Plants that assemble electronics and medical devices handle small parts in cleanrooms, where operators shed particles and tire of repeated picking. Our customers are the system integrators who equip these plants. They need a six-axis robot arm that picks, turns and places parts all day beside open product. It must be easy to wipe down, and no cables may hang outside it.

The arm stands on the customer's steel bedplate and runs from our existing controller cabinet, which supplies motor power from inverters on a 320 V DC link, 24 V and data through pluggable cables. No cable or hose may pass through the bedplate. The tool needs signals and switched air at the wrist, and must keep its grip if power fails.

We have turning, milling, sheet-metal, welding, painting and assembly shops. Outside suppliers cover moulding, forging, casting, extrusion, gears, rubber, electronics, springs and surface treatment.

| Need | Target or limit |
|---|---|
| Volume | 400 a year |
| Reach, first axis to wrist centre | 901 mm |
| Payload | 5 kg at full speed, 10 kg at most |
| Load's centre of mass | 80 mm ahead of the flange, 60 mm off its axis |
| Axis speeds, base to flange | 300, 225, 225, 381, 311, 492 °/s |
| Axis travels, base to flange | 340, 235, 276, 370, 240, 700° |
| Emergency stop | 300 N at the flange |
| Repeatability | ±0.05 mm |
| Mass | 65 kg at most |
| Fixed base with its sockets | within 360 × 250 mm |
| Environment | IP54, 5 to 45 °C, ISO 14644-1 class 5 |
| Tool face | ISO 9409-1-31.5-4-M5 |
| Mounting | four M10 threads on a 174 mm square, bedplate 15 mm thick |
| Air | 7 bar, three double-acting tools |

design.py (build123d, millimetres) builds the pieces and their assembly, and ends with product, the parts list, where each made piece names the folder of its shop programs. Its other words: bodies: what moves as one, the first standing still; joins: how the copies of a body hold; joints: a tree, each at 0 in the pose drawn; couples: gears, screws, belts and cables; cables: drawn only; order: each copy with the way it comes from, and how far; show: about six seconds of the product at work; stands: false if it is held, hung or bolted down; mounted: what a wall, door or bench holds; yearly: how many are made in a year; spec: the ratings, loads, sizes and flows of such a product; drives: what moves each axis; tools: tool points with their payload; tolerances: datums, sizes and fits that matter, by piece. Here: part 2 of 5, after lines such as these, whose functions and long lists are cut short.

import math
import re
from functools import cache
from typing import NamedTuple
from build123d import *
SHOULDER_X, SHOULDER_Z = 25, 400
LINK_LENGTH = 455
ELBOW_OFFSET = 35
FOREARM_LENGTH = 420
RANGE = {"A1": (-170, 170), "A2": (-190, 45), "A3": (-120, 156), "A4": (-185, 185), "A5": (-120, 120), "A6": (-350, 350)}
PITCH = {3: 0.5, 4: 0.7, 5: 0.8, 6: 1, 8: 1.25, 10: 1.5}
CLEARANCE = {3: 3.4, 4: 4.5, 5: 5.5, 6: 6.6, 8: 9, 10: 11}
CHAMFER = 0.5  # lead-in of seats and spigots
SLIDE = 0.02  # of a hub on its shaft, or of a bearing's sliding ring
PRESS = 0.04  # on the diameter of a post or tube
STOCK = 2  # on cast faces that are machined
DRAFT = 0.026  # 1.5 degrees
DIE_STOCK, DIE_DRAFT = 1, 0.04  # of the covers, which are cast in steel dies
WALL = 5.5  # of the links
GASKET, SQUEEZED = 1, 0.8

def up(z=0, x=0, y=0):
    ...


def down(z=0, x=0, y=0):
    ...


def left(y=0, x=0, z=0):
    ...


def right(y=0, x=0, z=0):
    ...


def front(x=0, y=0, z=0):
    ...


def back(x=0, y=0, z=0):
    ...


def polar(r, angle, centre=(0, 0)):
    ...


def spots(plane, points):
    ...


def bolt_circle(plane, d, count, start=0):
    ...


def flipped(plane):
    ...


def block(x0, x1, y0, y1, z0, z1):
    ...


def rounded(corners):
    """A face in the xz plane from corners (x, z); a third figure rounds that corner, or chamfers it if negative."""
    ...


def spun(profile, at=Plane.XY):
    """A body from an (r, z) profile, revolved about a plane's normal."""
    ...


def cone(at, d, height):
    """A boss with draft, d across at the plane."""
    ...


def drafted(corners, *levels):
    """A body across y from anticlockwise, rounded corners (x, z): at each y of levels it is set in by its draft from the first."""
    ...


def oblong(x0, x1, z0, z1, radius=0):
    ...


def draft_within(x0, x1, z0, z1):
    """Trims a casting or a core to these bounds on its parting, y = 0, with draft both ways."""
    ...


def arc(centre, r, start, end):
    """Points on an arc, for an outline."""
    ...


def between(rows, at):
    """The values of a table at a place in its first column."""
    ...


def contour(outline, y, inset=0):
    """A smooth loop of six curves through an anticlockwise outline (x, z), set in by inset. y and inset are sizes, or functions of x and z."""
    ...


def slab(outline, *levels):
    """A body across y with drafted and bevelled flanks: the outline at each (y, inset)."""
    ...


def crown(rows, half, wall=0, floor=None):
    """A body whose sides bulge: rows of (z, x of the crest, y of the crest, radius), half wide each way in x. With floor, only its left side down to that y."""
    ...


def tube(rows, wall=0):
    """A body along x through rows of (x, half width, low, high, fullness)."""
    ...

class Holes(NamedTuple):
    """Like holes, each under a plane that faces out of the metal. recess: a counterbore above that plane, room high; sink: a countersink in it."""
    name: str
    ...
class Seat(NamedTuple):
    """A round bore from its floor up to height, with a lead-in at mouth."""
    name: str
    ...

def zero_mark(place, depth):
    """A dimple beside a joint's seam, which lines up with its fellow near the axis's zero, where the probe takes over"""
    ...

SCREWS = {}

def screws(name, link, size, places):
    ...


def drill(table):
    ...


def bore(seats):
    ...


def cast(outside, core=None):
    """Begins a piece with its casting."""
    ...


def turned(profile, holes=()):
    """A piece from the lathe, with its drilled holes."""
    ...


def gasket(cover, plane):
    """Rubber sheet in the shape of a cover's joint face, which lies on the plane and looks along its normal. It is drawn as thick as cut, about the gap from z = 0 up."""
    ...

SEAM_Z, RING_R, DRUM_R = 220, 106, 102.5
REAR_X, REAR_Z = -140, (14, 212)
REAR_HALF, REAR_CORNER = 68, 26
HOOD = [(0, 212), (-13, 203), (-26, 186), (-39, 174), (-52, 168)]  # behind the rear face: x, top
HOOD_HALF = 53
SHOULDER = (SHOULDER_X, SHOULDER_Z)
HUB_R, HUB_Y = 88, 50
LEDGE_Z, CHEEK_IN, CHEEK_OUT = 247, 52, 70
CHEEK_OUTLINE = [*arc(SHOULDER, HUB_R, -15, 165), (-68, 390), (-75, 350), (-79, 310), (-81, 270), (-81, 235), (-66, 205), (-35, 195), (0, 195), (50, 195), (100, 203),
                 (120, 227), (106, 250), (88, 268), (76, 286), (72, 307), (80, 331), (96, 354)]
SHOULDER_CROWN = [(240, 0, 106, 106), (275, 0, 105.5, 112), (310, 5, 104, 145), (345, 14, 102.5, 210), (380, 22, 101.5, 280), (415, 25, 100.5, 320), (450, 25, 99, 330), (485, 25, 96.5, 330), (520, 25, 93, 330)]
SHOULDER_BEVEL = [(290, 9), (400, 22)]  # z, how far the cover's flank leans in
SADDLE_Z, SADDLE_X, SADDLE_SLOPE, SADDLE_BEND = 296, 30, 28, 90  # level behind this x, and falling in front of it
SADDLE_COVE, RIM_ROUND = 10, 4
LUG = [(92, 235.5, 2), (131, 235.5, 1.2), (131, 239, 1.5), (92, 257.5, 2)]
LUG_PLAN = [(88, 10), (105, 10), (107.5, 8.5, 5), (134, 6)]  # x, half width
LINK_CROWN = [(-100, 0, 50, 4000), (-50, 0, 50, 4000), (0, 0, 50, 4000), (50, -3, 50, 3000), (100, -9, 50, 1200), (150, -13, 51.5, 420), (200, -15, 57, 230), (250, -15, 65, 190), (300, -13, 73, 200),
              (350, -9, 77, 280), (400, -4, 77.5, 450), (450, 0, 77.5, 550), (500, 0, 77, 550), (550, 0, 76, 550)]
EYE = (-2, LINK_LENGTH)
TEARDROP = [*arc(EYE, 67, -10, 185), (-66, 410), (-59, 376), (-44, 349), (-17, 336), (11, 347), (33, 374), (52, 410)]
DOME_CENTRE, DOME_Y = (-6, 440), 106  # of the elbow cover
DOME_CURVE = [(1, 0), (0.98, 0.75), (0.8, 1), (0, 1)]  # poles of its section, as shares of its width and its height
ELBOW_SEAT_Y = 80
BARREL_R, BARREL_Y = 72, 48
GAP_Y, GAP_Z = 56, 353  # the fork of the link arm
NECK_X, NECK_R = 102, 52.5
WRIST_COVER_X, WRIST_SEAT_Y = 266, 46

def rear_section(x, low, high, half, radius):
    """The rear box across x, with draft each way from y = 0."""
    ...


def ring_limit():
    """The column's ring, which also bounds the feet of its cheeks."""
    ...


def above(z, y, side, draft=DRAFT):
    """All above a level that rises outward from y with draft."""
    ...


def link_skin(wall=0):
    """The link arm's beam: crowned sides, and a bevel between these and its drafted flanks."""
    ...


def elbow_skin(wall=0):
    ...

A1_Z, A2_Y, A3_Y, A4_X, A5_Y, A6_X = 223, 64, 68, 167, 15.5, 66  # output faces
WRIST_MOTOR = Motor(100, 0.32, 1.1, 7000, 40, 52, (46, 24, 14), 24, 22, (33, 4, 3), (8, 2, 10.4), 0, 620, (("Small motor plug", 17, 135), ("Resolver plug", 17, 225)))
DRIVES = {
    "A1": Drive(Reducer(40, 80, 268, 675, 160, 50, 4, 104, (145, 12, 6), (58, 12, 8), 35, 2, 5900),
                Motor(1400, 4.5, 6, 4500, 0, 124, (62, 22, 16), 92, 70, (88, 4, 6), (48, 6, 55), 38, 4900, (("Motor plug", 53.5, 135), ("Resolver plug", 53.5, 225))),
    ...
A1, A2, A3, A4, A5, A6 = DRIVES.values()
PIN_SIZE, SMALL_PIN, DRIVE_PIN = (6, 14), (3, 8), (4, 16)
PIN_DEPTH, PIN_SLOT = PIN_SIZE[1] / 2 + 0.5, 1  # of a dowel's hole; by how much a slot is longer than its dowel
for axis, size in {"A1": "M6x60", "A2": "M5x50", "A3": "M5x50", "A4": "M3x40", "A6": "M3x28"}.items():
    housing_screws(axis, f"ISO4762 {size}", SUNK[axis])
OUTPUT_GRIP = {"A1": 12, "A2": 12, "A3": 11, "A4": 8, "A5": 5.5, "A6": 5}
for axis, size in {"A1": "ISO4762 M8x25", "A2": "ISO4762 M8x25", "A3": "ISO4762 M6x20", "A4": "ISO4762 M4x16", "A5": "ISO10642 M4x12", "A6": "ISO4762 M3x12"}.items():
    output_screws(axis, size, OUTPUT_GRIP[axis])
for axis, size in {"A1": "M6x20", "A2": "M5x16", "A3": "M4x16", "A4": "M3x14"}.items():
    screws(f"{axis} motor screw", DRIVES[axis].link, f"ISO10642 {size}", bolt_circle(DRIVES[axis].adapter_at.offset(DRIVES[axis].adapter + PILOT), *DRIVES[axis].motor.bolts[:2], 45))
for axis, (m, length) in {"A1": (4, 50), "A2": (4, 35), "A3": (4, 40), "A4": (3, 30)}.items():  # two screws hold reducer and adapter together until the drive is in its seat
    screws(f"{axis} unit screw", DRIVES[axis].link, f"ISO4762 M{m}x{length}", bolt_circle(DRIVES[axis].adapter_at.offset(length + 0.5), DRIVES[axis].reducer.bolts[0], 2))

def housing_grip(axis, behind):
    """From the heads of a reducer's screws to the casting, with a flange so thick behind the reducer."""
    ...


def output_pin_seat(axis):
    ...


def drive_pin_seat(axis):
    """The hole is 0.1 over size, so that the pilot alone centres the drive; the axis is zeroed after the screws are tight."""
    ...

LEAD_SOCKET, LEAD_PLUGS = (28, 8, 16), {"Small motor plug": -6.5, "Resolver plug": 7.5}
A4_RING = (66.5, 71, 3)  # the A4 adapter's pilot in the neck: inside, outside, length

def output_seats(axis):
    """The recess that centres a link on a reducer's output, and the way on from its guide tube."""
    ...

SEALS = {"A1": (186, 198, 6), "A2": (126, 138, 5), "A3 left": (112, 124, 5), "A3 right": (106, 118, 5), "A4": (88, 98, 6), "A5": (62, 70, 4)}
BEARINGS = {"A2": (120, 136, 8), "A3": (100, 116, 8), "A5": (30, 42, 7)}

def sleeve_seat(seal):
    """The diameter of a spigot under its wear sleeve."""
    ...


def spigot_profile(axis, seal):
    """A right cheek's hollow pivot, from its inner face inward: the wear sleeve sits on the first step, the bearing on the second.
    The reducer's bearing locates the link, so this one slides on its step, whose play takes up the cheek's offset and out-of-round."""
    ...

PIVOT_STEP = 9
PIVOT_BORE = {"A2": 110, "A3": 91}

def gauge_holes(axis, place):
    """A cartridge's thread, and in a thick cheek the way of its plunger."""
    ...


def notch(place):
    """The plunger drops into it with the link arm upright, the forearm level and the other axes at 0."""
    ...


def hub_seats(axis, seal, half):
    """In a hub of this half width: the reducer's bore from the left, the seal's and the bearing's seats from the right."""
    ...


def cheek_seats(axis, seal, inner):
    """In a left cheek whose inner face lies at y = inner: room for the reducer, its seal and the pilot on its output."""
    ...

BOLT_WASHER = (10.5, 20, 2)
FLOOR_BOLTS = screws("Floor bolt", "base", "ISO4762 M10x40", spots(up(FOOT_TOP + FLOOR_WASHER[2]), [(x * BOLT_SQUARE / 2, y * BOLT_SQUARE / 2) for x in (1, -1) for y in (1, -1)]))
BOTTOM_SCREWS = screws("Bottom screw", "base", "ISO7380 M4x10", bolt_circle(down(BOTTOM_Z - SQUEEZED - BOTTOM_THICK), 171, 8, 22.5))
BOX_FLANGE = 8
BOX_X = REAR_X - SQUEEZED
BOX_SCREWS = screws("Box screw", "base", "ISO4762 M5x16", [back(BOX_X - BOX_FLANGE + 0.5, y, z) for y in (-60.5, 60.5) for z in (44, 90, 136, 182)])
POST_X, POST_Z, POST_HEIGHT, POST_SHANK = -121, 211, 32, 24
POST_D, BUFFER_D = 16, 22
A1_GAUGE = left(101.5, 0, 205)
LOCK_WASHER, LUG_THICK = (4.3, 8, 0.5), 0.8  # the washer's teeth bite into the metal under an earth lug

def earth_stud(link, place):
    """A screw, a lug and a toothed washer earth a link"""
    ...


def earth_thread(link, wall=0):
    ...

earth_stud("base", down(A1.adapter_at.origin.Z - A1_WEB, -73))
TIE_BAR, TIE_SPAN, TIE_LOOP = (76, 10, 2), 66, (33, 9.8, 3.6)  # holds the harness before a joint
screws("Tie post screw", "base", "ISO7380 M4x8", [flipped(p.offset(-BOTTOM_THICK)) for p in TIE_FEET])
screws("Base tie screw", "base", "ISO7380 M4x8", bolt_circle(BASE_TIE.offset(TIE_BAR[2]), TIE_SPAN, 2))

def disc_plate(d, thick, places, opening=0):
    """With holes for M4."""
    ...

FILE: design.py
POST = [(0, -POST_SHANK), ((BUFFER_D + PRESS) / 2, -POST_SHANK, -CHAMFER), ((BUFFER_D + PRESS) / 2, 0, -0.3), (POST_D / 2, 0, -1), (POST_D / 2, POST_HEIGHT, -1), (0, POST_HEIGHT)]
POST_BUFFER = [(POST_D / 2 - 0.2, 0, -1.4), (BUFFER_D / 2, 0), (BUFFER_D / 2, POST_HEIGHT - 2, -1), (POST_D / 2 - 0.2, POST_HEIGHT - 2)]  # drawn as it is sold: tight on the post


def make_stop_post():
    return turned(POST)


def make_stop_buffer():
    return turned(POST_BUFFER)


RATING_Z, RATING_ANGLES, RATING_THICK = (98, 170), (58, 112), 0.8


def make_rating_plate():
    with BuildPart() as plate:
        with BuildSketch(Plane.XZ):
            with Locations((DRUM_R, RATING_Z[0])):
                Rectangle(RATING_THICK, RATING_Z[1] - RATING_Z[0], align=(Align.MIN, Align.MIN))
        revolve(axis=Axis.Z, revolution_arc=RATING_ANGLES[1] - RATING_ANGLES[0])
    return plate.part


# ---------------------------------------------------------------- connector box
PANEL_X, PANEL_THICK = REAR_X + HOOD[-1][0], 3
PANEL, PANEL_OPENING = (47, 22, 160), (35, 34, 148)  # half width, bottom, top
PANEL_FACE = PANEL_X - SQUEEZED - PANEL_THICK
PANEL_SCREWS = screws("Panel screw", "base", "ISO7380 M4x10", [back(PANEL_FACE, y, z) for y in (-41, 41) for z in (42, 91, 140)])
X30_Z, X30_CUTOUT = 56, (46, 30)
X30_SCREWS = screws("Motor connector screw", "base", "ISO4762 M3x8", [back(PANEL_FACE - 4, y, X30_Z + z) for y in (-28, 28) for z in (-13, 13)])
SOCKETS = {"X31": (20, -11, 124), "X32": (12, 15, 124), "XPN1": (12, -12, 87), "Air": (12, 12, 87)}  # thread, y, z
SOCKET_BACK = 12
STANDOFF = (3, 5.5, 35)  # thread, across flats, length
RDC_X, RDC_SIZE, RDC_Z, RDC_STANDOFF = PANEL_X - SQUEEZED + STANDOFF[2], (86, 64), 128, (30, 16)
RDC_POSTS = [(y * RDC_STANDOFF[0], RDC_Z + z * RDC_STANDOFF[1]) for y in (-1, 1) for z in (-1, 1)]
BOARD, BOARD_CORNER = 1.6, 3
screws("Standoff screw", "base", "ISO7380 M3x8", [back(PANEL_FACE, y, z) for y, z in RDC_POSTS])
screws("Resolver board screw", "base", "ISO4762 M3x6", [front(RDC_X + BOARD, y, z) for y, z in RDC_POSTS])
EARTH_STUD, EARTH_NUT, LUG_DROP, LUG_BARREL = front(PANEL_FACE + PANEL_THICK, 28, 92), (4, 7, 3.2), 8, 11
FLAT_BARREL = (5, 2.2)  # where a flat lug's barrel begins, and the height of its axis
EARTH_SCREW = screws("Earth screw", "base", "ISO7380 M4x10", [flipped(EARTH_STUD.offset(-PANEL_THICK))])
BOX_HOLES = [BOX_SCREWS.clearance(BOX_FLANGE - 0.5, recess=10)._replace(room=3), PANEL_SCREWS.thread(SQUEEZED + PANEL_THICK, 8)]


def hood(wall):
    rows = [(4 + 8 * bool(wall), HOOD[0][1] + 1), *HOOD[1:], (HOOD[-1][0] - 12, HOOD[-1][1] - 4)]
    with BuildPart(mode=Mode.PRIVATE) as body:
        for x, top in rows:
            with BuildSketch(front(REAR_X + x, 0, (REAR_Z[0] + top) / 2)):
                RectangleRounded(2 * (HOOD_HALF + DRAFT * x - wall), top - REAR_Z[0] - 3 + 2 * DRAFT * x - 2.4 * wall, 14 - wall)
        loft()
    return body.part


@cache
def box_casting():
    with BuildPart() as outside:
        add(hood(0) & block(PANEL_X - STOCK, BOX_X - 3, -90, 90, 0, 230))
        add(Solid.make_loft([rear_section(BOX_X + STOCK, *REAR_Z, REAR_HALF, REAR_CORNER).outer_wire(), rear_section(BOX_X - BOX_FLANGE, REAR_Z[0] + 0.4, REAR_Z[1] - 0.4, REAR_HALF - 0.4, REAR_CORNER).outer_wire()], ruled=True))
    with BuildPart() as core:
        half, low, high = PANEL_OPENING
        with BuildSketch(back(PANEL_X + 12, 0, (low + high) / 2)):
            RectangleRounded(2 * half, high - low, 6)
        extrude(amount=26, taper=1.5)
        add(hood(4.5) & block(PANEL_X + 8, BOX_X - 6, -90, 90, 0, 230))
        with BuildSketch(back(BOX_X + STOCK, 0, sum(REAR_Z) / 2 - 1)) as mouth:
            RectangleRounded(2 * HOOD_HALF - 12, REAR_Z[1] - REAR_Z[0] - 22, 12)
        extrude(amount=10)
        extrude(mouth.sketch, amount=-14, taper=2)
    return outside.part, core.part


@cache
def make_connector_box():
    with BuildPart() as box:
        cast(*box_casting())
        split(bisect_by=back(BOX_X))
        split(bisect_by=front(PANEL_X))
        drill(BOX_HOLES)
    return box.part


def make_box_gasket():
    return gasket(make_connector_box(), front(BOX_X))


def panel_sketch(plane):
    half, low, high = PANEL
    with BuildSketch(plane, mode=Mode.PRIVATE) as sketch:
        with Locations((0, (low + high) / 2)):
            RectangleRounded(2 * half, high - low, 10)
        with Locations(*[(p.origin.Y, p.origin.Z) for p in PANEL_SCREWS.places]):
            Circle(CLEARANCE[4] / 2, mode=Mode.SUBTRACT)
    return sketch.sketch


PANEL_THREADS = [X30_SCREWS.thread(4, PANEL_THICK)]


def make_interface_plate():
    with BuildPart() as plate:
        extrude(panel_sketch(front(PANEL_FACE)), PANEL_THICK)
        with BuildSketch(front(PANEL_FACE)):
            with Locations((0, X30_Z)):
                RectangleRounded(*X30_CUTOUT, 2)
            for thread, y, z in SOCKETS.values():
                with Locations((y, z)):
                    Circle(thread / 2 + 0.2)
            with Locations(*RDC_POSTS):
                Circle(CLEARANCE[3] / 2)
        extrude(amount=PANEL_THICK, mode=Mode.SUBTRACT)
        drill([*PANEL_THREADS, EARTH_SCREW.clearance(PANEL_THICK)])
    return plate.part


def make_panel_gasket():
    half, low, high = PANEL_OPENING
    with BuildPart() as sheet:
        extrude(panel_sketch(up()), GASKET)
        with BuildSketch(up(0, 0, (low + high) / 2)):
            RectangleRounded(2 * half, high - low, 6)
        extrude(amount=5, both=True, mode=Mode.SUBTRACT)
    return sheet.part


def make_motor_connector():
    """A bulkhead housing with its insert of pins; the panel's face lies on z = 0."""
    width, height = X30_CUTOUT
    with BuildPart() as housing:
        with BuildSketch():
            RectangleRounded(width + 20, height + 8, 3)
        extrude(amount=4)
        with BuildSketch(up(-12)):
            RectangleRounded(width - 1, height - 1, 2)
        extrude(amount=32)
        with BuildSketch(up(8)):
            RectangleRounded(width - 6, height - 6, 1)
            with GridLocations(5.2, 3.8, 7, 6):
                Circle(0.8, mode=Mode.SUBTRACT)
        extrude(amount=12, mode=Mode.SUBTRACT)
        drill([X30_SCREWS.clearance(4).within(back(PANEL_FACE, 0, X30_Z))])
    return housing.part


def make_earth_lug(bent):
    """A ring terminal, whose barrel is bent up or lies flat."""
    with BuildPart() as lug:
        with BuildSketch():
            with Locations((0, -LUG_DROP / 2)):
                SlotCenterToCenter(LUG_DROP, 8, rotation=90)
            Circle(CLEARANCE[4] / 2, mode=Mode.SUBTRACT)
        extrude(amount=LUG_THICK)
        with Locations(up(0, 0, -LUG_DROP) if bent else right(-FLAT_BARREL[0], 0, FLAT_BARREL[1])):
            Cylinder(2, LUG_BARREL if bent else LUG_DROP, align=(Align.CENTER, Align.CENTER, Align.MIN))
    return lug.part


def make_socket(thread, height=13, passage=0):
    """A round panel socket, or with a passage a push-in air fitting, threaded for its nut; the panel's face lies on z = 0."""
    r = thread / 2
    with BuildPart() as socket:
        with BuildSketch():
            RegularPolygon(r + 2, 6, major_radius=False)
        extrude(amount=3)
        add(spun([(0, -SOCKET_BACK), (r, -SOCKET_BACK, -0.5), (r, height, -0.5), (r - 2, height), (r - 2, 5), (0, 5)]))
        if passage:
            Hole(passage / 2)
    return socket.part


def make_nut(thread, flats, height):
    with BuildPart() as nut:
        with BuildSketch():
            RegularPolygon(flats / 2, 6, major_radius=False)
            Circle(thread / 2, mode=Mode.SUBTRACT)
        extrude(amount=height)
    return nut.part


def make_panel_nut(thread):
    return make_nut(thread, thread + 3, 3)


def standoff_threads(thread, flats, length, stud=0):
    return Holes("ends", [down(0), up(length)][bool(stud):], thread, 8, "tapped")


def make_standoff(thread, flats, length, stud=0):
    with BuildPart() as standoff:
        with BuildSketch():
            RegularPolygon(flats / 2, 6, major_radius=False)
        extrude(amount=length)
        drill([standoff_threads(thread, flats, length, stud)])
        if stud:
            add(spun([(0, -stud), (thread / 2, -stud, -0.3), (thread / 2, 0), (0, 0)]))
    return standoff.part


def circuit_board(size, posts):
    with BuildPart() as board:
        with BuildSketch():
            RectangleRounded(*size, BOARD_CORNER)
            with GridLocations(2 * posts[0], 2 * posts[1], 2, 2):
                Circle(1.6, mode=Mode.SUBTRACT)
        extrude(amount=BOARD)
    return board.part


def make_resolver_board():
    return circuit_board(RDC_SIZE, RDC_STANDOFF)


# ---------------------------------------------------------------- rotating column
COLUMN_Z, SPIGOT_Z, SPIGOT_BORE = SEAM_Z + 1, SEAM_Z - 19, 170
COLUMN_FLOOR = A1_Z + OUTPUT_GRIP["A1"]
COLUMN_ROOM = [(-112, COLUMN_FLOOR + 1.5, 3), (112, COLUMN_FLOOR + 1.5, 2), (112, 240, 1), (46, 274, 10), (-54, 274, 4), (-54, 289, 4), (-112, 289, 3)]
COLUMN_WALL = 13  # on the right, where the cheek is screwed on
LID_D, LID_Z, LID_OPENING, LID_THICK = 92, 282, 74, 2
LID_SCREWS = screws("Lid screw", "column", "ISO7380 M4x8", bolt_circle(up(LID_Z + SQUEEZED + LID_THICK), 83, 4, 45))
COLUMN_WINDOW = oblong(-28, 26, 255, 273, 5)
CHEEK_GRIP = 9
CHEEK_SCREWS = screws("Column cheek screw", "column", "ISO4762 M8x20", spots(right(-CHEEK_IN - CHEEK_GRIP), [(-60, 261), (-60, 284), (41, 275), (60, 259)]))
CHEEK_PINS = spots(right(-CHEEK_IN), [(-42, 273), (35, 257)])
SHOULDER_SPOTS = [*(polar(r, angle, SHOULDER) for r, angle in ((70, -27), (70, 22), (70, 71), (66, 124), (70, 169))), (-56, 361), (-51, 307), (-38, 256), (46, 256), (62, 311)]
SHOULDER_SEAT = 87.5
SHOULDER_SCREWS = {1: screws("Left shoulder screw", "column", "ISO4762 M5x25", [left(SHOULDER_SEAT, x, z) for x, z in SHOULDER_SPOTS]),
                   -1: screws("Right shoulder screw", "column", "ISO4762 M5x25", [right(-SHOULDER_SEAT, x, z) for x, z in SHOULDER_SPOTS])}
A2_BOSS = 112
A2_NOTCH_R = 81
A2_GAUGE = left(CHEEK_OUT - 1, SHOULDER_X, SHOULDER_Z - A2_NOTCH_R)


def pin_holes(places):
    return Holes("dowel pins", places, PIN_SIZE[0], PIN_DEPTH, "reamed", False)


def pin_slot(pins):
    """A cheek takes its second dowel in a short slot that points at the first. This is the slot's floor."""
    return Plane(pins[1].offset(PIN_DEPTH).origin, pins[0].origin - pins[1].origin, -pins[1].z_dir)


def cut_pin_slot(pins):
    with BuildSketch(pin_slot(pins), mode=Mode.PRIVATE) as opening:
        SlotCenterToCenter(PIN_SLOT, PIN_SIZE[0] + SLIDE)
    extrude(opening.sketch, PIN_DEPTH, mode=Mode.SUBTRACT)


COLUMN_SEATS = [Seat("room for the reducer", down(COLUMN_Z), SPIGOT_BORE, COLUMN_Z - SPIGOT_Z + 1), *output_seats("A1"), Seat("seat of the lid", up(LID_Z), LID_D + 2, 30), Seat("floor of the screws", up(COLUMN_FLOOR), LID_OPENING - 2, 5),
                *cheek_seats("A2", "A2", CHEEK_IN)]
COLUMN_HOLES = [SCREWS["A1 output screw"].clearance(OUTPUT_GRIP["A1"]), SCREWS["A2 output screw"].clearance(OUTPUT_GRIP["A2"]), LID_SCREWS.thread(SQUEEZED + LID_THICK, LID_Z - 274),
                CHEEK_SCREWS.thread(CHEEK_GRIP)._replace(depth=COLUMN_WALL + 3), pin_holes(CHEEK_PINS), SHOULDER_SCREWS[1].thread(SHOULDER_SEAT - CHEEK_OUT), *gauge_holes("A2", A2_GAUGE),
                output_pin_seat("A1"), output_pin_seat("A2"), notch(left(sleeve_seat("A1") / 2, 0, A1_GAUGE.origin.Z)), zero_mark(left(RING_R, 0, COLUMN_Z + 4), 1)]
GAP_PRINT = [(-112, 280, 8), (40, 262, 8), (112, 240, 4), (130, 400, 30), (95, 505, 30), (-50, 505, 30), (-112, 400, 30)]


SLOPE = Vector(math.cos(math.radians(SADDLE_SLOPE)), 0, -math.sin(math.radians(SADDLE_SLOPE)))
# A round pad of 90 Shore A rubber meets the link arm just beyond each end of A2: one on the rear step, and one sunk into the slope behind the right cheek
PAD_D, PAD_THICK, PAD_SUNK = 22, 8, 3.5
PADS = [up(SADDLE_Z, -85), Plane(Vector(SADDLE_X, -30, SADDLE_Z) + SLOPE * 30, SLOPE, SLOPE.cross(Vector(0, 1, 0))).offset(-PAD_SUNK)]


def saddle():
    """The room between the cheeks: its floor rolls over toward the front, and sweeps up into each side."""
    foot = Vector(SADDLE_X, 0, SADDLE_Z) + SLOPE * 130
    profile = rounded([(-140, SADDLE_Z), (SADDLE_X, SADDLE_Z, SADDLE_BEND), (foot.X, foot.Z), (foot.X, 520), (-140, 520)])
    with BuildPart(mode=Mode.PRIVATE) as room:
        extrude(Pos(0, CHEEK_IN, 0) * profile, 2 * CHEEK_IN + SADDLE_COVE / 2, dir=(0, -1, 0))
        fillet([e for e in room.edges().filter_by(Plane.XZ) if e.center().Z < SADDLE_Z + 1], SADDLE_COVE)
    return room.part


def stop_lug():
    """A wedge that flares into the ring."""
    plan = rounded([(x, -y, *r) for x, y, *r in LUG_PLAN] + LUG_PLAN[::-1])
    return drafted(LUG, 0, -20, 20) & Solid.extrude(Pos(0, 0, SEAM_Z) * Rot(90, 0, 0) * plan, (0, 0, 50))


@cache
def column_casting():
    """A ring with a saddle for the link arm, the left cheek and the stop lug. The cheek's curved front runs right across the saddle."""
    with BuildPart() as drum:
        add(spun([(0, 200), (RING_R, 200), (RING_R, SADDLE_Z, RIM_ROUND), (0, SADDLE_Z)]))
        draft_within(-130, 130, COLUMN_Z - 4.5, 330)
        add(block(0, 130, -CHEEK_IN - STOCK, CHEEK_IN + 1, COLUMN_FLOOR + 5, 330), mode=Mode.SUBTRACT)
        for side, y in ((1, CHEEK_IN + 1), (-1, CHEEK_IN + STOCK)):
            add(above(LEDGE_Z + 3, side * y, -side) & block(-200, 200, *sorted((side * y, side * 112)), 200, 400), mode=Mode.SUBTRACT)
    with BuildPart() as outside:
        add(slab(CHEEK_OUTLINE, (-CHEEK_IN - STOCK, 0), (CHEEK_IN, 0), (CHEEK_OUT + STOCK, 0.6)) & block(-200, 200, -100, 100, COLUMN_FLOOR, 600))
        add(ring_limit(), mode=Mode.INTERSECT)
        fillet([e for e in outside.edges().filter_by(GeomType.BSPLINE) if e.center().X > 0 and abs(math.hypot(e.center().X, e.center().Y) - RING_R) < 0.01], RIM_ROUND)
        add(saddle(), mode=Mode.SUBTRACT)
        add(drum.part)
        add(Solid.make_cylinder(SEALS["A1"][0] / 2 + STOCK, 40, up(SPIGOT_Z - 10)) & drafted(oblong(-130, 130, SPIGOT_Z - 4.5, 330), 0, -115, 115))
        add(cone(left(CHEEK_OUT, *SHOULDER), A2_BOSS + 2 * STOCK, A2_Y + OUTPUT_GRIP["A2"] + STOCK - CHEEK_OUT))
        add(stop_lug())
        add(Solid.make_cone(PAD_D / 2 + 0.5, PAD_D / 2 + 1.5, 2 * PAD_SUNK, PADS[1]), mode=Mode.SUBTRACT)
    with BuildPart() as core:
        extrude(Pos(0, COLUMN_WALL - CHEEK_IN, 0) * rounded(COLUMN_ROOM), 2 * CHEEK_IN - COLUMN_WALL - 8, dir=(0, 1, 0))
        add(Solid.make_cylinder(RING_R - 7, 120, up(200)), mode=Mode.INTERSECT)
        add(spun([(0, SPIGOT_Z - 40), (SPIGOT_BORE / 2 - STOCK, SPIGOT_Z - 40), (SPIGOT_BORE / 2 - STOCK, COLUMN_Z - STOCK), (15, COLUMN_Z - STOCK), (15, 250), (LID_OPENING / 2, 250),
                  (LID_OPENING / 2, LID_Z + STOCK), (LID_D / 2 - 1, LID_Z + STOCK), (LID_D / 2 - 1, 320), (0, 320)]))
        add(drafted(COLUMN_WINDOW, -30, -CHEEK_IN - 16))
        add(drafted(GAP_PRINT, 0, -CHEEK_IN - STOCK, CHEEK_IN + 1) - outside.part)
        add(cone(left(CHEEK_IN - 4, *SHOULDER), A2.reducer.track - 1, A2_Y - CHEEK_IN))
        draft_within(-150, 150, SPIGOT_Z - 32, 520)
    return outside.part, core.part


def make_column():
    r = sleeve_seat("A1") / 2
    with BuildPart() as column:
        cast(*column_casting())
        split(bisect_by=up(SPIGOT_Z))
        add(spun([(r - 1, SPIGOT_Z - 0.5), (125, SPIGOT_Z - 0.5), (125, COLUMN_Z), (r, COLUMN_Z), (r, SPIGOT_Z + CHAMFER)]), mode=Mode.SUBTRACT)
        add(block(-120, 120, -120, -CHEEK_IN, LEDGE_Z, 330), mode=Mode.SUBTRACT)
        add(block(-120, 120, CHEEK_OUT, 120, LEDGE_Z, 500) - Solid.make_cylinder(A2_BOSS / 2, A2_Y + OUTPUT_GRIP["A2"] - 60, left(60, *SHOULDER)), mode=Mode.SUBTRACT)
        bore(COLUMN_SEATS)
        drill(COLUMN_HOLES)
    return column.part


def make_column_lid():
    return disc_plate(LID_D, LID_THICK, LID_SCREWS.places)


def make_lid_gasket():
    return disc_plate(LID_D, GASKET, LID_SCREWS.places, LID_OPENING)


def make_stop_pad():
    with BuildPart() as pad:
        with BuildSketch():
            Circle(PAD_D / 2)
        extrude(amount=PAD_THICK)
    return pad.part


# ---------------------------------------------------------------- the column's right cheek, and the shoulder covers
FOOT_GAP = 1  # between the ledge and what stands over it
# The right cheek lies wholly inside its cover, whose skirt reaches to the saddle
INNER_CHEEK = [*arc(SHOULDER, HUB_R - 5, -15, 165), (-63, 389), (-70, 350), (-73, 310), (-73, 270), (-72, 235), (-55, 208), (0, 200), (50, 205), (70, 230), (73, 255), (70, 282), (67, 307), (75, 333), (92, 357)]
SKIRT_Y, SKIRT_GAP = CHEEK_IN + SQUEEZED, 0.8
CHEEK_CHANNEL, CHEEK_FLOOR = oblong(-27, 25, 262, 326, 6), CHEEK_IN + 7
COLUMN_TIE = right(-CHEEK_OUT, -1, 312)
COLUMN_TIE_SCREWS = screws("Column tie screw", "column", "ISO7380 M4x10", bolt_circle(COLUMN_TIE.offset(TIE_BAR[2]), TIE_SPAN, 2))
earth_stud("column", right(-CHEEK_OUT, 38, 298))
COLUMN_CHEEK_SEATS = [Seat("cable way", right(-33, *SHOULDER), PIVOT_BORE["A2"], 45, CHEEK_OUT - 33)]
COLUMN_CHEEK_HOLES = [CHEEK_SCREWS.clearance(CHEEK_GRIP, recess=14.5), pin_holes([flipped(CHEEK_PINS[0])]), SHOULDER_SCREWS[-1].thread(SHOULDER_SEAT - CHEEK_OUT), COLUMN_TIE_SCREWS.thread(TIE_BAR[2]),
                      earth_thread("column")]


def machine_pivot(plane, profile, outer):
    """Cuts a cheek's pivot from its cast boss, and faces its end."""
    top = profile[-1][1]
    add(spun([*profile[:-1], (profile[-1][0], top - CHAMFER), (profile[-1][0] - CHAMFER, top), (0, top), (0, top + 9), (outer, top + 9), (outer, 0)], plane), mode=Mode.SUBTRACT)


@cache
def column_cheek_casting():
    inner, length = STOCK - CHEEK_IN, spigot_profile("A2", "A2")[-1][1]
    with BuildPart() as cheek:
        add(slab(INNER_CHEEK, (-CHEEK_OUT - STOCK, 0.6), (inner, 0)))
        add(above(LEDGE_Z + FOOT_GAP, inner, -1), mode=Mode.INTERSECT)
        add(cone(left(inner, *SHOULDER), SEALS["A2"][0] + 2 * STOCK + 1, length))
        r = PIVOT_BORE["A2"] / 2 - STOCK
        add(spun([(0, -24), (r, -24), (r - 1, 0), (r, 24), (0, 24)], left(inner, *SHOULDER)), mode=Mode.SUBTRACT)
        add(drafted(COLUMN_WINDOW, -CHEEK_OUT - 4, inner + 1), mode=Mode.SUBTRACT)
        add(drafted(CHEEK_CHANNEL, -CHEEK_OUT - 4, -CHEEK_FLOOR), mode=Mode.SUBTRACT)
    return cheek.part, None


def make_column_cheek():
    pivot = left(-CHEEK_IN, *SHOULDER)
    with BuildPart() as cheek:
        cast(*column_cheek_casting())
        split(bisect_by=left(-CHEEK_OUT))
        machine_pivot(pivot, spigot_profile("A2", "A2"), 220)
        bore(COLUMN_CHEEK_SEATS)
        drill(COLUMN_CHEEK_HOLES)
        cut_pin_slot(CHEEK_PINS)
    return cheek.part


def make_tie_bar(size=TIE_BAR, span=TIE_SPAN, loop=TIE_LOOP, m=4):
    with BuildPart() as bar:
        with BuildSketch():
            RectangleRounded(*size[:2], 3.5)
            with GridLocations(span, 0, 2, 1):
                Circle(CLEARANCE[m] / 2, mode=Mode.SUBTRACT)
            with GridLocations(loop[0] + 1, 0, 2, 1):
                RectangleRounded(2.4, loop[2] + 0.8, 0.5, mode=Mode.SUBTRACT)
        extrude(amount=size[2])
    return bar.part


def make_cable_tie(width, height, band):
    with BuildPart() as tie:
        extrude(rounded([(-width / 2 - 1, -1), (width / 2 + 1, -1), (width / 2 + 1, TIE_BAR[2] + height + 1, 3), (-width / 2 - 1, TIE_BAR[2] + height + 1, 3)]), band / 2, both=True)
        extrude(rounded([(-width / 2, 0), (width / 2, 0), (width / 2, TIE_BAR[2] + height, 2), (-width / 2, TIE_BAR[2] + height, 2)]), band, both=True, mode=Mode.SUBTRACT)
    return tie.part


# On the far side of A2 and A3 a tie round the motor's brake holds the harness off the pivot's bore: its y, and the bundle's width and height
MOTOR_TIES, MOTOR_TIE_BAND = {"A2": (-60, 26, 9), "A3": (-55, 15, 8.5)}, 4.8


def make_motor_tie(axis):
    motor, (_, width, height) = DRIVES[axis].motor, MOTOR_TIES[axis]
    half, r = motor.frame / 2, motor.d / 2
    corner = lambda turn: [polar(r + 0.1, turn + 45 + side * math.degrees(math.acos(half / r) - math.pi / 4)) for side in (1, 0.33, -0.33, -1)]
    bundle = [(width / 2, half + height), (-width / 2, half + height)]
    socket = [(half + LEAD_SOCKET[1], side * LEAD_SOCKET[0] / 2) for side in (-1, 1)] * (axis == "A3")
    with BuildPart() as tie:
        with BuildSketch():
            inner = Polygon(*corner(0), *bundle, *corner(90), *corner(180), *corner(270), *socket, align=None)
            offset(amount=1.2)
            add(inner, mode=Mode.SUBTRACT)
        extrude(amount=MOTOR_TIE_BAND / 2, both=True)
    return tie.part


def screw_bosses(points, centre, d, joint):
    """Bosses that taper into a cover's wall, d wide on its joint face."""
    bosses = []
    for x, z in points:
        out = Vector(x - centre(x, z)[0], 0, z - centre(x, z)[1]).normalized()
        with BuildPart(mode=Mode.PRIVATE) as boss:
            for y in (joint - 22, joint + 44):
                r = d / 2 + DIE_DRAFT * (y - joint)
                with BuildSketch(Plane((x, y, z), out, (0, -1, 0))):
                    with BuildLine():
                        nose = CenterArc((0, 0), r, 85, 190)
                        Polyline(nose @ 1, (40, 3.5 - r), (40, r - 3.5), nose @ 0)
                    make_face()
            loft(ruled=True)
        bosses.append(boss.part)
    return bosses


def counterbore_pins(fixing, recess):
    """The die's pins rough out a cover's counterbores, and so lighten its bosses."""
    r = recess / 2 - 1.5 * DIE_STOCK
    return [Solid.make_cone(r, r + 16 * DIE_DRAFT, 16, place.offset(DIE_STOCK)) for place in fixing.places]


def boss_pins(points, d, joint, seat):
    """Pins from the joint face hollow a tall boss, up to 4 under its screw's head."""
    return [Solid.make_cone(d / 2 + 3 * DIE_DRAFT, d / 2 - DIE_DRAFT * (seat - 4 - joint), seat - 1 - joint, left(joint - 3, x, z)) for x, z in points]


SHOULDER_WALL, SHOULDER_BOSS, SHOULDER_PIN = 4.5, 13, 7
SHOULDER_RECESS, RUNOUTS = 10.5, {8: (0, -12), 9: (16, 0)}


def shoulder_rim(side):
    """How far the open side of a shoulder cover lies from the middle plane."""
    return CHEEK_OUT + SQUEEZED if side > 0 else SKIRT_Y


@cache
def shoulder_cover_casting(side):
    joint, parting, lean = CHEEK_OUT + SQUEEZED, shoulder_rim(side) - DIE_STOCK, lambda x, z: between(SHOULDER_BEVEL, z)[0]
    with BuildPart() as outside:
        add(slab(CHEEK_OUTLINE, (parting, 0.9 - DIE_DRAFT * (joint + 4 - parting)), (joint + 4, 0.9), (110, lean)))
        add(crown(SHOULDER_CROWN, 110, floor=20), mode=Mode.INTERSECT)
        add(above(LEDGE_Z + FOOT_GAP / 2, parting, 1, DIE_DRAFT), mode=Mode.INTERSECT)
        add(counterbore_pins(SHOULDER_SCREWS[1], SHOULDER_RECESS), mode=Mode.SUBTRACT)
    with BuildPart() as core:
        add(slab(CHEEK_OUTLINE, (joint - 4, 5.6), (110, lambda x, z: lean(x, z) + 4.5)) if side > 0 else slab(INNER_CHEEK, (joint - 4, 4), (110, lambda x, z: lean(x, z) + 0.5)))
        add(crown(SHOULDER_CROWN, 110, SHOULDER_WALL, 20), mode=Mode.INTERSECT)
        add(above(LEDGE_Z + 7, joint, 1, DIE_DRAFT), mode=Mode.INTERSECT)
        add(screw_bosses(SHOULDER_SPOTS, lambda x, z: (x, 300) if z < 270 else (SHOULDER_X, min(z, SHOULDER_Z)), SHOULDER_BOSS, joint), mode=Mode.SUBTRACT)
        add(boss_pins(SHOULDER_SPOTS, SHOULDER_PIN, joint, SHOULDER_SEAT))
        if side < 0:
            add(slab(INNER_CHEEK, (parting - 2, 0), (joint - DIE_STOCK, 0.9)) & above(LEDGE_Z + 5.5, joint, 1, DIE_DRAFT))
    return [s if side > 0 else s.mirror(Plane.XZ) for s in (outside.part, core.part)]


def cheek_pocket():
    """The floor of the pocket that the right cover has for its cheek."""
    return Face(Wire(contour(INNER_CHEEK, -CHEEK_OUT - SQUEEZED, -SKIRT_GAP)))


def joint_plane(y, side):
    """A cover's joint face, looking inward."""
    return right(y) if side > 0 else left(-y)


def shoulder_cover_holes(side):
    return [SHOULDER_SCREWS[side].clearance(SHOULDER_SEAT - CHEEK_OUT - SQUEEZED, recess=SHOULDER_RECESS)]


def shoulder_runouts(side):
    """Two of the counterbores run out to the cover's edge: the middle of each slot, and its outer end."""
    slots = [(SHOULDER_SCREWS[side].places[k], Vector(x, 0, z) / 2) for k, (x, z) in RUNOUTS.items()]
    return [(Plane(place.origin + half, place.x_dir, place.z_dir), place.origin + 2 * half) for place, half in slots]


@cache
def make_shoulder_cover(side):
    with BuildPart() as cover:
        cast(*shoulder_cover_casting(side))
        split(bisect_by=joint_plane(shoulder_rim(side), side), keep=Keep.BOTTOM)
        if side < 0:
            extrude(cheek_pocket(), CHEEK_OUT, dir=(0, 1, 0), mode=Mode.SUBTRACT)
        for start, end in shoulder_runouts(side):
            with BuildSketch(start):
                SlotCenterPoint((0, 0), start.to_local_coords(end), SHOULDER_RECESS)
            extrude(amount=20, mode=Mode.SUBTRACT)
        drill(shoulder_cover_holes(side))
    return cover.part


def make_shoulder_gasket():
    return gasket(make_shoulder_cover(1), joint_plane(CHEEK_OUT + SQUEEZED, 1))


def make_cheek_gasket():
    return gasket(make_shoulder_cover(-1), joint_plane(CHEEK_OUT + SQUEEZED, -1))


# ---------------------------------------------------------------- link arm
WEB = 12  # that carries a drive
JOINT_Y, JOINT_STEP = 42, 305  # the separate cheek lies on y = -42 below the step, and on y = -GAP_Y above it
SEAM_ARC = [(-80, 226), (-20, 203), (50, 207)]
LINK_GRIP = 8
LINK_SPOTS = {JOINT_Y: [(-52, 240), (21, 240)], GAP_Y: [(-53, 328), (24, 333)]}
LINK_SCREWS = screws("Link cheek screw", "link arm", "ISO4762 M10x25", [right(-y - LINK_GRIP - BOLT_WASHER[2], x, z) for y, points in LINK_SPOTS.items() for x, z in points])
LINK_PINS = [right(-JOINT_Y, -54, 285), right(-JOINT_Y, 25, 285)]
LINK_WINDOW = oblong(-36, 8, 246, 296, 8)
LINK_CHANNEL, LINK_TUNNEL, CHANNEL_Y = oblong(-36, 8, 246, 330, 8), oblong(-34, 6, 315, 375, 8), 71
ELBOW_SPOTS = [*(polar(58.5, angle, EYE) for angle in (-6, 55, 117, 171)), (-57, 405), (-19, 346), (35, 393)]
ELBOW_SEAT = {1: 86, -1: 93}

ELBOW_SCREWS = {1: screws("Left elbow screw", "link arm", "ISO4762 M4x12", [left(ELBOW_SEAT[1], x, z) for x, z in ELBOW_SPOTS]),
                -1: screws("Right elbow screw", "link arm", "ISO4762 M4x20", [right(-ELBOW_SEAT[-1], x, z) for x, z in ELBOW_SPOTS])}
A3_NOTCH_R = 66
A3_GAUGE = left(ELBOW_SEAT_Y - 4, 0, LINK_LENGTH - A3_NOTCH_R)
BOSS_Y = BARREL_Y + 2
RIBS, RIB_THICK = [(-58, 128), (42, 103)], 8  # x of the inner edge, and z: behind the places that strike the A2 pads
OVERRUN = 1.2  # degrees
ELBOW_BUFFER = (20, 10, 5, 6)  # diameter, height, thread and its length


def elbow_at(angle):
    return Pos(0, 0, LINK_LENGTH) * Rot(0, angle - 90, 0)


# A buffer meets the elbow's neck, or the forearm in any turn of A4, just beyond each end of A3.
ELBOW_STOPS = [Plane(elbow_at(angle) * seat.offset(-ELBOW_BUFFER[1]).location) for angle, seat in zip(RANGE["A3"], (down(ELBOW_OFFSET + 53.5, 93), up(ELBOW_OFFSET - 54.5, 111)))]
earth_stud("link arm", Plane((32, A2.adapter_at.origin.Y - WEB, 49), (0, 0, -1), (0, -1, 0)))


def buffer_threads(places, size):
    return Holes("buffers", places, size[2], size[3] + 1.7 * PITCH[size[2]], "tapped", False)


def buffer_recess(place, size):
    return Solid.make_cone(size[0] / 2 + 1.5, size[0] / 2 + 3, size[1], place)


def buffer_boss(place, size):
    """What stands behind a buffer's recess, inside the casting."""
    d, height, thread, length = size
    return spun([(0, height / 2), (0.5 * d + 6, height / 2), (0.5 * d + 5, -4), (thread + 2, -length - thread - 2), (0, -length - thread - 2)], place)


def make_buffer(d, height, thread, length):
    return turned([(0, -length), (thread / 2, -length, -0.4), (thread / 2, 0), (d / 2, 0), (d / 2, height, 1), (0, height)])


LINK_SEATS = [*hub_seats("A2", "A2", HUB_Y), *cheek_seats("A3", "A3 left", BOSS_Y), Seat("seat of the screws", left(A3_Y + OUTPUT_GRIP["A3"], 0, LINK_LENGTH), 62, 6)]
LINK_HOLES = [SCREWS["A2 reducer screw"].thread(housing_grip("A2", A2.adapter), WEB), SCREWS["A3 output screw"].clearance(OUTPUT_GRIP["A3"]), LINK_SCREWS.thread(LINK_GRIP + BOLT_WASHER[2]), pin_holes(LINK_PINS),
              ELBOW_SCREWS[1].thread(ELBOW_SEAT[1] - ELBOW_SEAT_Y), *gauge_holes("A3", A3_GAUGE), notch(left(HUB_Y, 0, -A2_NOTCH_R)),
              drive_pin_seat("A2"), output_pin_seat("A3"), earth_thread("link arm", WEB), buffer_threads(ELBOW_STOPS, ELBOW_BUFFER)]


def cheek_zone(margin, y0, y1, lean=0):
    """Where the separate cheek lies: above the arc of its seam, which is raised by margin at y1 and by lean for each mm further out."""
    with BuildSketch(right(y1), mode=Mode.PRIVATE) as zone:
        with BuildLine():
            seam = ThreePointArc(*[(x, z + margin) for x, z in SEAM_ARC])
            Polyline(seam @ 1, (110, 260), (110, 560), (-110, 560), (-110, 260), seam @ 0)
        make_face()
    return Solid.extrude(zone.sketch.face(), (0, y0 - y1, lean * (y1 - y0)))


def hub_rings(axis, half, outer):
    """What a hub's core leaves standing: the drive's web, the bearing's ring and the reducer's; and the way through them."""
    drive, seat = DRIVES[axis], DRIVES[axis].adapter_at.origin.Y
    floor, mouth = half + 2 - PIVOT_STEP - BEARINGS[axis][2] - 5, half - 9
    rings = [spun([(0, a), (outer, a, 3), (outer, b, 3), (0, b)], left()) for a, b in ((-half - 9, -floor), (seat - WEB, seat + 3), (mouth, half + 9))]
    near, web, far = BEARINGS[axis][1] / 2 - 3, drive.motor.d / 2 + 2.5, drive.reducer.d / 2 - STOCK
    way = spun([(0, -half - 22), (near - 1, -half - 22), (near, -half + 2), (near, 2 - floor), (web, 2 - floor), (web, seat + 5), (far, seat + 5), (far, half - 2), (far - 1, half + 22), (0, half + 22)], left())
    return rings, way


def scoops(margin):
    """The room that the elbow housing and the turning forearm sweep at the two ends of A3, with the buffers squeezed."""
    forearm = [(x, r, ELBOW_OFFSET - r, ELBOW_OFFSET + r, 0.552) for x, r in ((105, 52.7), (140, 56.6), (175, 62.5))]
    rear = [(-30, 44, 0, 80, 0.66), (0, 46, -5, 90, 0.68), (35, 46.5, -12, 92.5, 0.66), (70, 48.5, -17.5, 90, 0.6)]
    ahead = [(30, 46, -45, 60, 0.62), (56, 46.5, -38, 70, 0.62), (80, 50, -22, 80, 0.58)]
    return [elbow_at(angle + way * OVERRUN) * tube(rows + forearm, -margin) for rows, angle, way in zip((rear, ahead), RANGE["A3"], (-1, 1))]


def elbow_pad(side):
    return slab(TEARDROP, *sorted([(side * 60, 0.2), (side * (ELBOW_SEAT_Y + STOCK), 0.8)]))


def inner_boss(side):
    """The round face of a cheek beside the elbow's barrel."""
    return cone(right(GAP_Y + 2, 0, LINK_LENGTH) if side > 0 else left(-GAP_Y - 2, 0, LINK_LENGTH), 2 * BARREL_R - 3, GAP_Y + 2 - BOSS_Y + STOCK)


@cache
def link_casting():
    with BuildPart() as outside:
        add(link_skin())
        add(cheek_zone(STOCK, -110, -JOINT_Y - STOCK, -DRAFT) - drafted(oblong(-120, 120, JOINT_STEP - STOCK, 600), -JOINT_Y, -GAP_Y - STOCK), mode=Mode.SUBTRACT)
        add(block(-120, 120, -110, -30, GAP_Z + 6, 600), mode=Mode.SUBTRACT)
        add(elbow_pad(1))
    rings, way = hub_rings("A2", HUB_Y, HUB_R - 2)
    with BuildPart() as room:
        add(link_skin(WALL))
        add(block(-100, 100, -100, 100, GAP_Z - 7, 600), mode=Mode.SUBTRACT)
        add(block(-100, 100, -100, 8 - JOINT_Y, SEAM_ARC[1][1] - 8, 600), mode=Mode.SUBTRACT)
        ribs = [drafted(oblong(*sorted((x, 3 * x)), z - RIB_THICK / 2, z + RIB_THICK / 2, 2), 0, -60, 60) for x, z in RIBS]
        for body in (*scoops(7.5), *rings, *ribs, *(buffer_boss(place, ELBOW_BUFFER) for place in ELBOW_STOPS)):
            add(body, mode=Mode.SUBTRACT)
        for y, points in LINK_SPOTS.items():
            add([drafted(oblong(x - 11 - 12 * (x < 0), x + 11 + 12 * (x > 0), z - 11, z + 11, 9), -y, 25 - y) for x, z in points], mode=Mode.SUBTRACT)
        add(cone(right(ELBOW_SEAT_Y, *min(ELBOW_SPOTS, key=lambda spot: spot[1])), 14, 14), mode=Mode.SUBTRACT)
        add(way)
        add(drafted(LINK_WINDOW, -25, -JOINT_Y - 20))
    with BuildPart() as gap:
        add(drafted([(-92, GAP_Z - 1.5, 6), (92, GAP_Z - 1.5, 6), (92, 545, 40), (-92, 545, 40)], 0, -GAP_Y - 8, GAP_Y))
        add(scoops(1.5))
        add([buffer_recess(place, ELBOW_BUFFER) for place in ELBOW_STOPS])
        draft_within(-105, 105, 200, 560)
        add(inner_boss(1), mode=Mode.SUBTRACT)
        add(cone(left(BARREL_Y - 2, 0, LINK_LENGTH), A3.reducer.d - 1, A3_Y - BARREL_Y - 2))
    return outside.part, room.part + gap.part


def make_link_arm():
    with BuildPart() as link:
        cast(*link_casting())
        add(cheek_zone(0, -110, -JOINT_Y) - block(-120, 120, -GAP_Y, 0, JOINT_STEP, 600), mode=Mode.SUBTRACT)
        split(bisect_by=right(ELBOW_SEAT_Y))
        add(Solid.make_cylinder(BARREL_R + 3, 10, right(BOSS_Y, 0, LINK_LENGTH)), mode=Mode.SUBTRACT)
        bore(LINK_SEATS)
        drill(LINK_HOLES)
    return link.part


# ---------------------------------------------------------------- the link arm's right cheek, and the elbow covers
SEAM_GAP = 0.8
CHEEK_WELL, WELL_Y = [(-37, 356, 8), (9, 356, 8), (17, 424, 8), (-40, 442, 8)], 60
LINK_TIE = right(-ELBOW_SEAT_Y, -13, 386)
LINK_TIE_SCREWS = screws("Link tie screw", "link arm", "ISO7380 M4x10", bolt_circle(LINK_TIE.offset(TIE_BAR[2]), TIE_SPAN, 2))
LINK_RECESS, LINK_RUNOUT = 23, 20
LINK_CHEEK_SEATS = [Seat("cable way", right(-31, 0, LINK_LENGTH), PIVOT_BORE["A3"], 56, ELBOW_SEAT_Y - 31)]
COVER_THREADS = ELBOW_SCREWS[-1].thread(ELBOW_SEAT[-1] - ELBOW_SEAT_Y)  # the lowest goes through the roof of the harness's tunnel
LINK_CHEEK_HOLES = [LINK_SCREWS.clearance(LINK_GRIP, BOLT_WASHER[2], LINK_RECESS)._replace(room=22), pin_holes([flipped(LINK_PINS[0])]), LINK_TIE_SCREWS.thread(TIE_BAR[2]),
                    COVER_THREADS._replace(places=[p for p in COVER_THREADS.places if p.origin.Z > GAP_Z]),
                    COVER_THREADS._replace(places=[p for p in COVER_THREADS.places if p.origin.Z < GAP_Z], depth=ELBOW_SEAT_Y - CHANNEL_Y + 1, through=True)]


@cache
def link_cheek_casting():
    inner, length = STOCK - JOINT_Y, spigot_profile("A3", "A3 right")[-1][1]
    with BuildPart() as outside:
        add(link_skin() & cheek_zone(SEAM_GAP - STOCK, -110, inner, DRAFT))
        add(elbow_pad(-1))
        add(cone(left(inner - 2, 0, LINK_LENGTH), SEALS["A3 right"][0] + 12, length - BOSS_Y + JOINT_Y + 6))
    with BuildPart() as core:
        add(drafted([(-88, JOINT_STEP + STOCK, 6), (88, JOINT_STEP + STOCK, 6), (88, 542, 40), (-88, 542, 40)], inner, STOCK - GAP_Y, inner + 22))
        add(inner_boss(-1), mode=Mode.SUBTRACT)
        add(cone(left(-BOSS_Y, 0, LINK_LENGTH), SEALS["A3 right"][0] + 2 * STOCK + 1, length + STOCK), mode=Mode.SUBTRACT)
        add(drafted(LINK_CHANNEL, inner, inner + 12, -CHANNEL_Y) & crown(LINK_CROWN, 95, 4.5))
        add(drafted(LINK_TUNNEL, -WELL_Y + 0.3, -CHANNEL_Y + 0.3) & crown(LINK_CROWN, 95, 4))
        add(drafted(CHEEK_WELL, -WELL_Y, -ELBOW_SEAT_Y - 14))
        add(cone(right(-20, 0, LINK_LENGTH), PIVOT_BORE["A3"] - 2, ELBOW_SEAT_Y - 4))
    return outside.part, core.part


def link_runouts():
    """The four counterbores run out to the cheek's edges: the floor of each, and its outer end."""
    return [(place.offset(-BOLT_WASHER[2]), (math.copysign(LINK_RUNOUT, place.origin.X), 0)) for place in LINK_SCREWS.places]


def make_link_cheek():
    with BuildPart() as cheek:
        cast(*link_cheek_casting())
        split(bisect_by=left(-ELBOW_SEAT_Y))
        add(cheek_zone(SEAM_GAP, -110, 0), mode=Mode.INTERSECT)
        add(block(-120, 120, -JOINT_Y, 0, 150, JOINT_STEP), mode=Mode.SUBTRACT)
        add(block(-120, 120, -GAP_Y, 0, JOINT_STEP - SQUEEZED, 600) - Solid.make_cylinder(BARREL_R - 4, 60, left(-60, 0, LINK_LENGTH)), mode=Mode.SUBTRACT)
        machine_pivot(left(-BOSS_Y, 0, LINK_LENGTH), spigot_profile("A3", "A3 right"), BARREL_R)
        for floor, (x, _) in link_runouts():
            with BuildSketch(floor):
                SlotCenterPoint((x / 2, 0), (x, 0), LINK_RECESS)
            extrude(amount=22, mode=Mode.SUBTRACT)
        bore(LINK_CHEEK_SEATS)
        drill(LINK_CHEEK_HOLES)
        cut_pin_slot(LINK_PINS)
    return cheek.part


STEP_SEAL = (10, GAP_Y - JOINT_Y)
STEP_SEALS = [down(JOINT_STEP, x, -(GAP_Y + JOINT_Y) / 2) for x in (-47, 19)]  # they shut the slit at the cheek's step on each side of the harness


def make_step_seal():
    with BuildPart() as strip:
        with BuildSketch():
            Rectangle(*STEP_SEAL)
        extrude(amount=GASKET)
    return strip.part


ELBOW_WALL, ELBOW_BOSS, ELBOW_PIN = 4, 12, 6
COVER_RECESS = 8.5  # for an M4 head
ELBOW_DROP = {1: 8, -1: 0}  # the left cover has no harness under it and is lower


def dome(y0, y1, wall=0):
    """A smooth cap on the teardrop, in twelve gores: it stands on y0 with draft, rolls over without an edge, and tops out at y1. With wall, the room inside it."""
    ring, centre = Wire(contour(TEARDROP, y0, wall)), Vector(DOME_CENTRE[0], y0, DOME_CENTRE[1])
    ends = [(ring @ (k / 12), ring % (k / 12) * ring.length / 36) for k in range(12)]
    rims = [[a, a + out, b - into, b] for (a, out), (b, into) in zip(ends, [*ends[1:], ends[0]])]
    gores = [Face.make_bezier_surface([[centre + (p - centre) * size + (0, (y1 - wall - y0) * rise, 0) for size, rise in DOME_CURVE] for p in rim]) for rim in rims]
    return Solid(Shell([Face(Wire([Edge.make_bezier(*rim) for rim in rims])), *gores])).fix()


@cache
def elbow_cover_casting(side):
    joint, top = ELBOW_SEAT_Y + SQUEEZED, DOME_Y - ELBOW_DROP[side]
    with BuildPart() as outside:
        add(dome(joint - DIE_STOCK, top))
        if side > 0:
            add(counterbore_pins(ELBOW_SCREWS[1], COVER_RECESS), mode=Mode.SUBTRACT)
    with BuildPart() as core:
        add(dome(joint - DIE_STOCK - 1, top, ELBOW_WALL))
        add(screw_bosses(ELBOW_SPOTS, lambda x, z: (-10, min(max(z + 10, 390), LINK_LENGTH)), ELBOW_BOSS, joint), mode=Mode.SUBTRACT)
        if side < 0:
            add(boss_pins(ELBOW_SPOTS, ELBOW_PIN, joint, ELBOW_SEAT[-1]))
    return [s if side > 0 else s.mirror(Plane.XZ) for s in (outside.part, core.part)]


def elbow_cover_holes(side):
    return [ELBOW_SCREWS[side].clearance(ELBOW_SEAT[side] - ELBOW_SEAT_Y - SQUEEZED, recess=COVER_RECESS)]


@cache
def make_elbow_cover(side):
    with BuildPart() as cover:
        cast(*elbow_cover_casting(side))
        split(bisect_by=joint_plane(ELBOW_SEAT_Y + SQUEEZED, side), keep=Keep.BOTTOM)
        drill(elbow_cover_holes(side))
    return cover.part


def make_elbow_gasket():
    return gasket(make_elbow_cover(1), joint_plane(ELBOW_SEAT_Y + SQUEEZED, 1))


# ---------------------------------------------------------------- elbow housing
NECK_END, NECK_BORE = A4.adapter_at.origin.X, 68
TEST_PORT = up(87, 76)  # for the leak test
A4_GAUGE_X = 124
earth_stud("elbow", Plane((-14.5, A3.adapter_at.origin.Y - WEB, 44), (0, 0, 1), (0, -1, 0)))
ELBOW_SEATS = [*hub_seats("A3", "A3 right", BARREL_Y), Seat("pilot of the A4 drive", front(NECK_END - A4_RING[2] - 1, 0, ELBOW_OFFSET), A4_RING[1], 8, A4_RING[2] + 1, True)]
ELBOW_HOLES = [SCREWS["A3 reducer screw"].thread(housing_grip("A3", A3.adapter), WEB), SCREWS["A4 reducer screw"].thread(housing_grip("A4", A4.adapter)), Holes("test port", [TEST_PORT], 8, 9, "tapped", recess=14, pitch=1, room=6),
               drive_pin_seat("A3"), drive_pin_seat("A4"), earth_thread("elbow", WEB),
               notch(left(BARREL_Y, 0, -A3_NOTCH_R)), notch(left(sleeve_seat("A4") / 2, A4_GAUGE_X, ELBOW_OFFSET)), zero_mark(left(NECK_R, NECK_X - 4, ELBOW_OFFSET), 1.2)]


@cache
def elbow_casting():
    neck = front(0, 0, ELBOW_OFFSET)
    with BuildPart() as outside:
        add(elbow_skin())
        draft_within(-90, NECK_X + 3, -90, 110)
        add(Solid.make_cylinder(SEALS["A4"][0] / 2 + STOCK, 40, neck.offset(NECK_X)))
        draft_within(-90, NECK_END + 3, -90, 110)
    rings, way = hub_rings("A3", BARREL_Y, BARREL_R - 2.5)
    with BuildPart() as core:
        add(elbow_skin(WALL))
        split(bisect_by=back(NECK_X - 7))
        for body in (*rings, block(62, 120, -12, 12, TEST_PORT.origin.Z - 9, 100)):
            add(body, mode=Mode.SUBTRACT)
        add(way)
        add(spun([(0, 52), (NECK_BORE / 2, 52, 3), (NECK_BORE / 2, NECK_END + 40), (0, NECK_END + 40)], neck))
        draft_within(-90, NECK_END + 30, -90, 110)
    return outside.part, core.part


def make_elbow_housing():
    r = sleeve_seat("A4") / 2
    with BuildPart() as elbow:
        cast(*elbow_casting())
        add(spun([(r, NECK_X), (r, NECK_END - CHAMFER), (r - CHAMFER, NECK_END), (0, NECK_END), (0, NECK_END + 9), (60, NECK_END + 9), (60, NECK_X)], front(0, 0, ELBOW_OFFSET)), mode=Mode.SUBTRACT)
        bore(ELBOW_SEATS)
        drill(ELBOW_HOLES)
    return elbow.part


# ---------------------------------------------------------------- wrist fork
FORK_X = NECK_X + 1
FORK_WALL, FORK_SIDE, FORK_FRONT = 5, 35, 360.5  # wall, inner face of the flat sides, inner face of the front
CAP_D, CAP_THICK, CAP_CIRCLE = 76, 4, 67
CAP_Y = WRIST_SEAT_Y - CAP_THICK
MOTOR_Y, PLATE_SIZE, PLATE_SLOTS = 43, (40, 59, 3), (26, 50.5)
BELT_PITCH, BELT_WIDTH, PULLEY_TEETH = 3, 6, 24
BELT_TEETH = {"A5": 78, "A6": 106}
CENTRES = {axis: (teeth - PULLEY_TEETH) * BELT_PITCH / 2 for axis, teeth in BELT_TEETH.items()}
MOTORS = {"A5": left(MOTOR_Y, FOREARM_LENGTH - CENTRES["A5"]), "A6": right(-MOTOR_Y, FOREARM_LENGTH - CENTRES["A6"])}
CAPS = {"A5": left(CAP_Y, FOREARM_LENGTH), "A6": right(-CAP_Y, FOREARM_LENGTH)}
PULLEY_Y, PULLEY_FLANGE, PULLEY_LENGTH, PULLEY_WASHER = 47, (26, 1.2), 8.3, 1.5
SHAFT_END, END_THREAD = 8, 8  # a pulley's seat, and the thread in its end
SIDE_WINDOW, SIDE_POCKET = oblong(273.5, FORK_FRONT + 1, -21.5, 21.5, 3), oblong(273, FORK_FRONT + 2, -30, 30, 3)
WRIST_SPOTS = [*((x, side * z) for x, z in ((275, 37), (350, 36)) for side in (1, -1)), *(polar(34, angle, (FOREARM_LENGTH, 0)) for angle in (-82, 0, 82))]
WRIST_SEAT = 52.5
WRIST_SCREWS = {1: screws("Left wrist screw", "forearm", "ISO7380 M4x16", [left(WRIST_SEAT, x, z) for x, z in WRIST_SPOTS]),
                -1: screws("Right wrist screw", "forearm", "ISO7380 M4x16", [right(-WRIST_SEAT, x, z) for x, z in WRIST_SPOTS])}
CAP_SCREWS, PLATE_SCREWS = {}, {}
for axis in MOTORS:
    CAP_SCREWS[axis] = screws(f"{axis} cap screw", "forearm", "ISO10642 M3x10", spots(CAPS[axis].offset(CAP_THICK), [polar(CAP_CIRCLE / 2, side * angle) for angle in (36, 108, 144) for side in (1, -1)]))
    PLATE_SCREWS[axis] = screws(f"{axis} plate screw", "forearm", "ISO4762 M3x10", spots(MOTORS[axis].offset(PLATE_SIZE[2]), [(x * PLATE_SLOTS[0] / 2, y * PLATE_SLOTS[1] / 2) for x in (1, -1) for y in (1, -1)]))
    screws(f"{axis} motor screw", "forearm", "ISO10642 M3x8", bolt_circle(MOTORS[axis].offset(PLATE_SIZE[2]), *WRIST_MOTOR.bolts[:2], 45))
A5_REDUCER_SCREWS = screws("A5 reducer screw", "forearm", "ISO10642 M3x10", bolt_circle(CAPS["A5"].offset(CAP_THICK), *A5.reducer.bolts[:2], 18))
A5_REDUCER_THREADS = A5_REDUCER_SCREWS.thread(CAP_THICK)._replace(through=True).within(A5.at)
TOP_Z, TOP_THICK, TOP_PLATE, TOP_OPENING = 51, 3, (168, 260, 27), (181, 253, 18.5)  # x from, x to, half width
TOP_FACE, TOP_SEAT = TOP_Z + SQUEEZED + TOP_THICK, (TOP_PLATE[0] - 0.5, TOP_PLATE[1] + 0.5, TOP_PLATE[2] + 0.5)
TOP_SCREWS = screws("Top plate screw", "forearm", "ISO10642 M3x10", [up(TOP_FACE, x, y) for x in (183, 216, 249) for y in (-22.7, 22.7)])
IO_X, IO_Z, IO_SIZE, IO_POSTS = 217, -38, (66, 34), (14, 13)
IO_SPOTS = [up(IO_Z + BOARD, IO_X + x * IO_POSTS[0], y * IO_POSTS[1]) for x in (-1, 1) for y in (1, -1)]
IO_SCREWS = screws("Wrist board screw", "forearm", "ISO4762 M3x6", IO_SPOTS[:2])
# The board's front screws are two posts, whose bar takes the harness's twist and pull before any plug.
WRIST_TIE_POST, WRIST_TIE_BAR, WRIST_TIE_LOOP = (3, 5.5, 30, 6), (34, 8, TIE_BAR[2]), (15, 8.8, 3.6)
WRIST_TIE = up(IO_Z + BOARD + WRIST_TIE_POST[2], IO_X + IO_POSTS[0]).rotated((0, 0, 90))
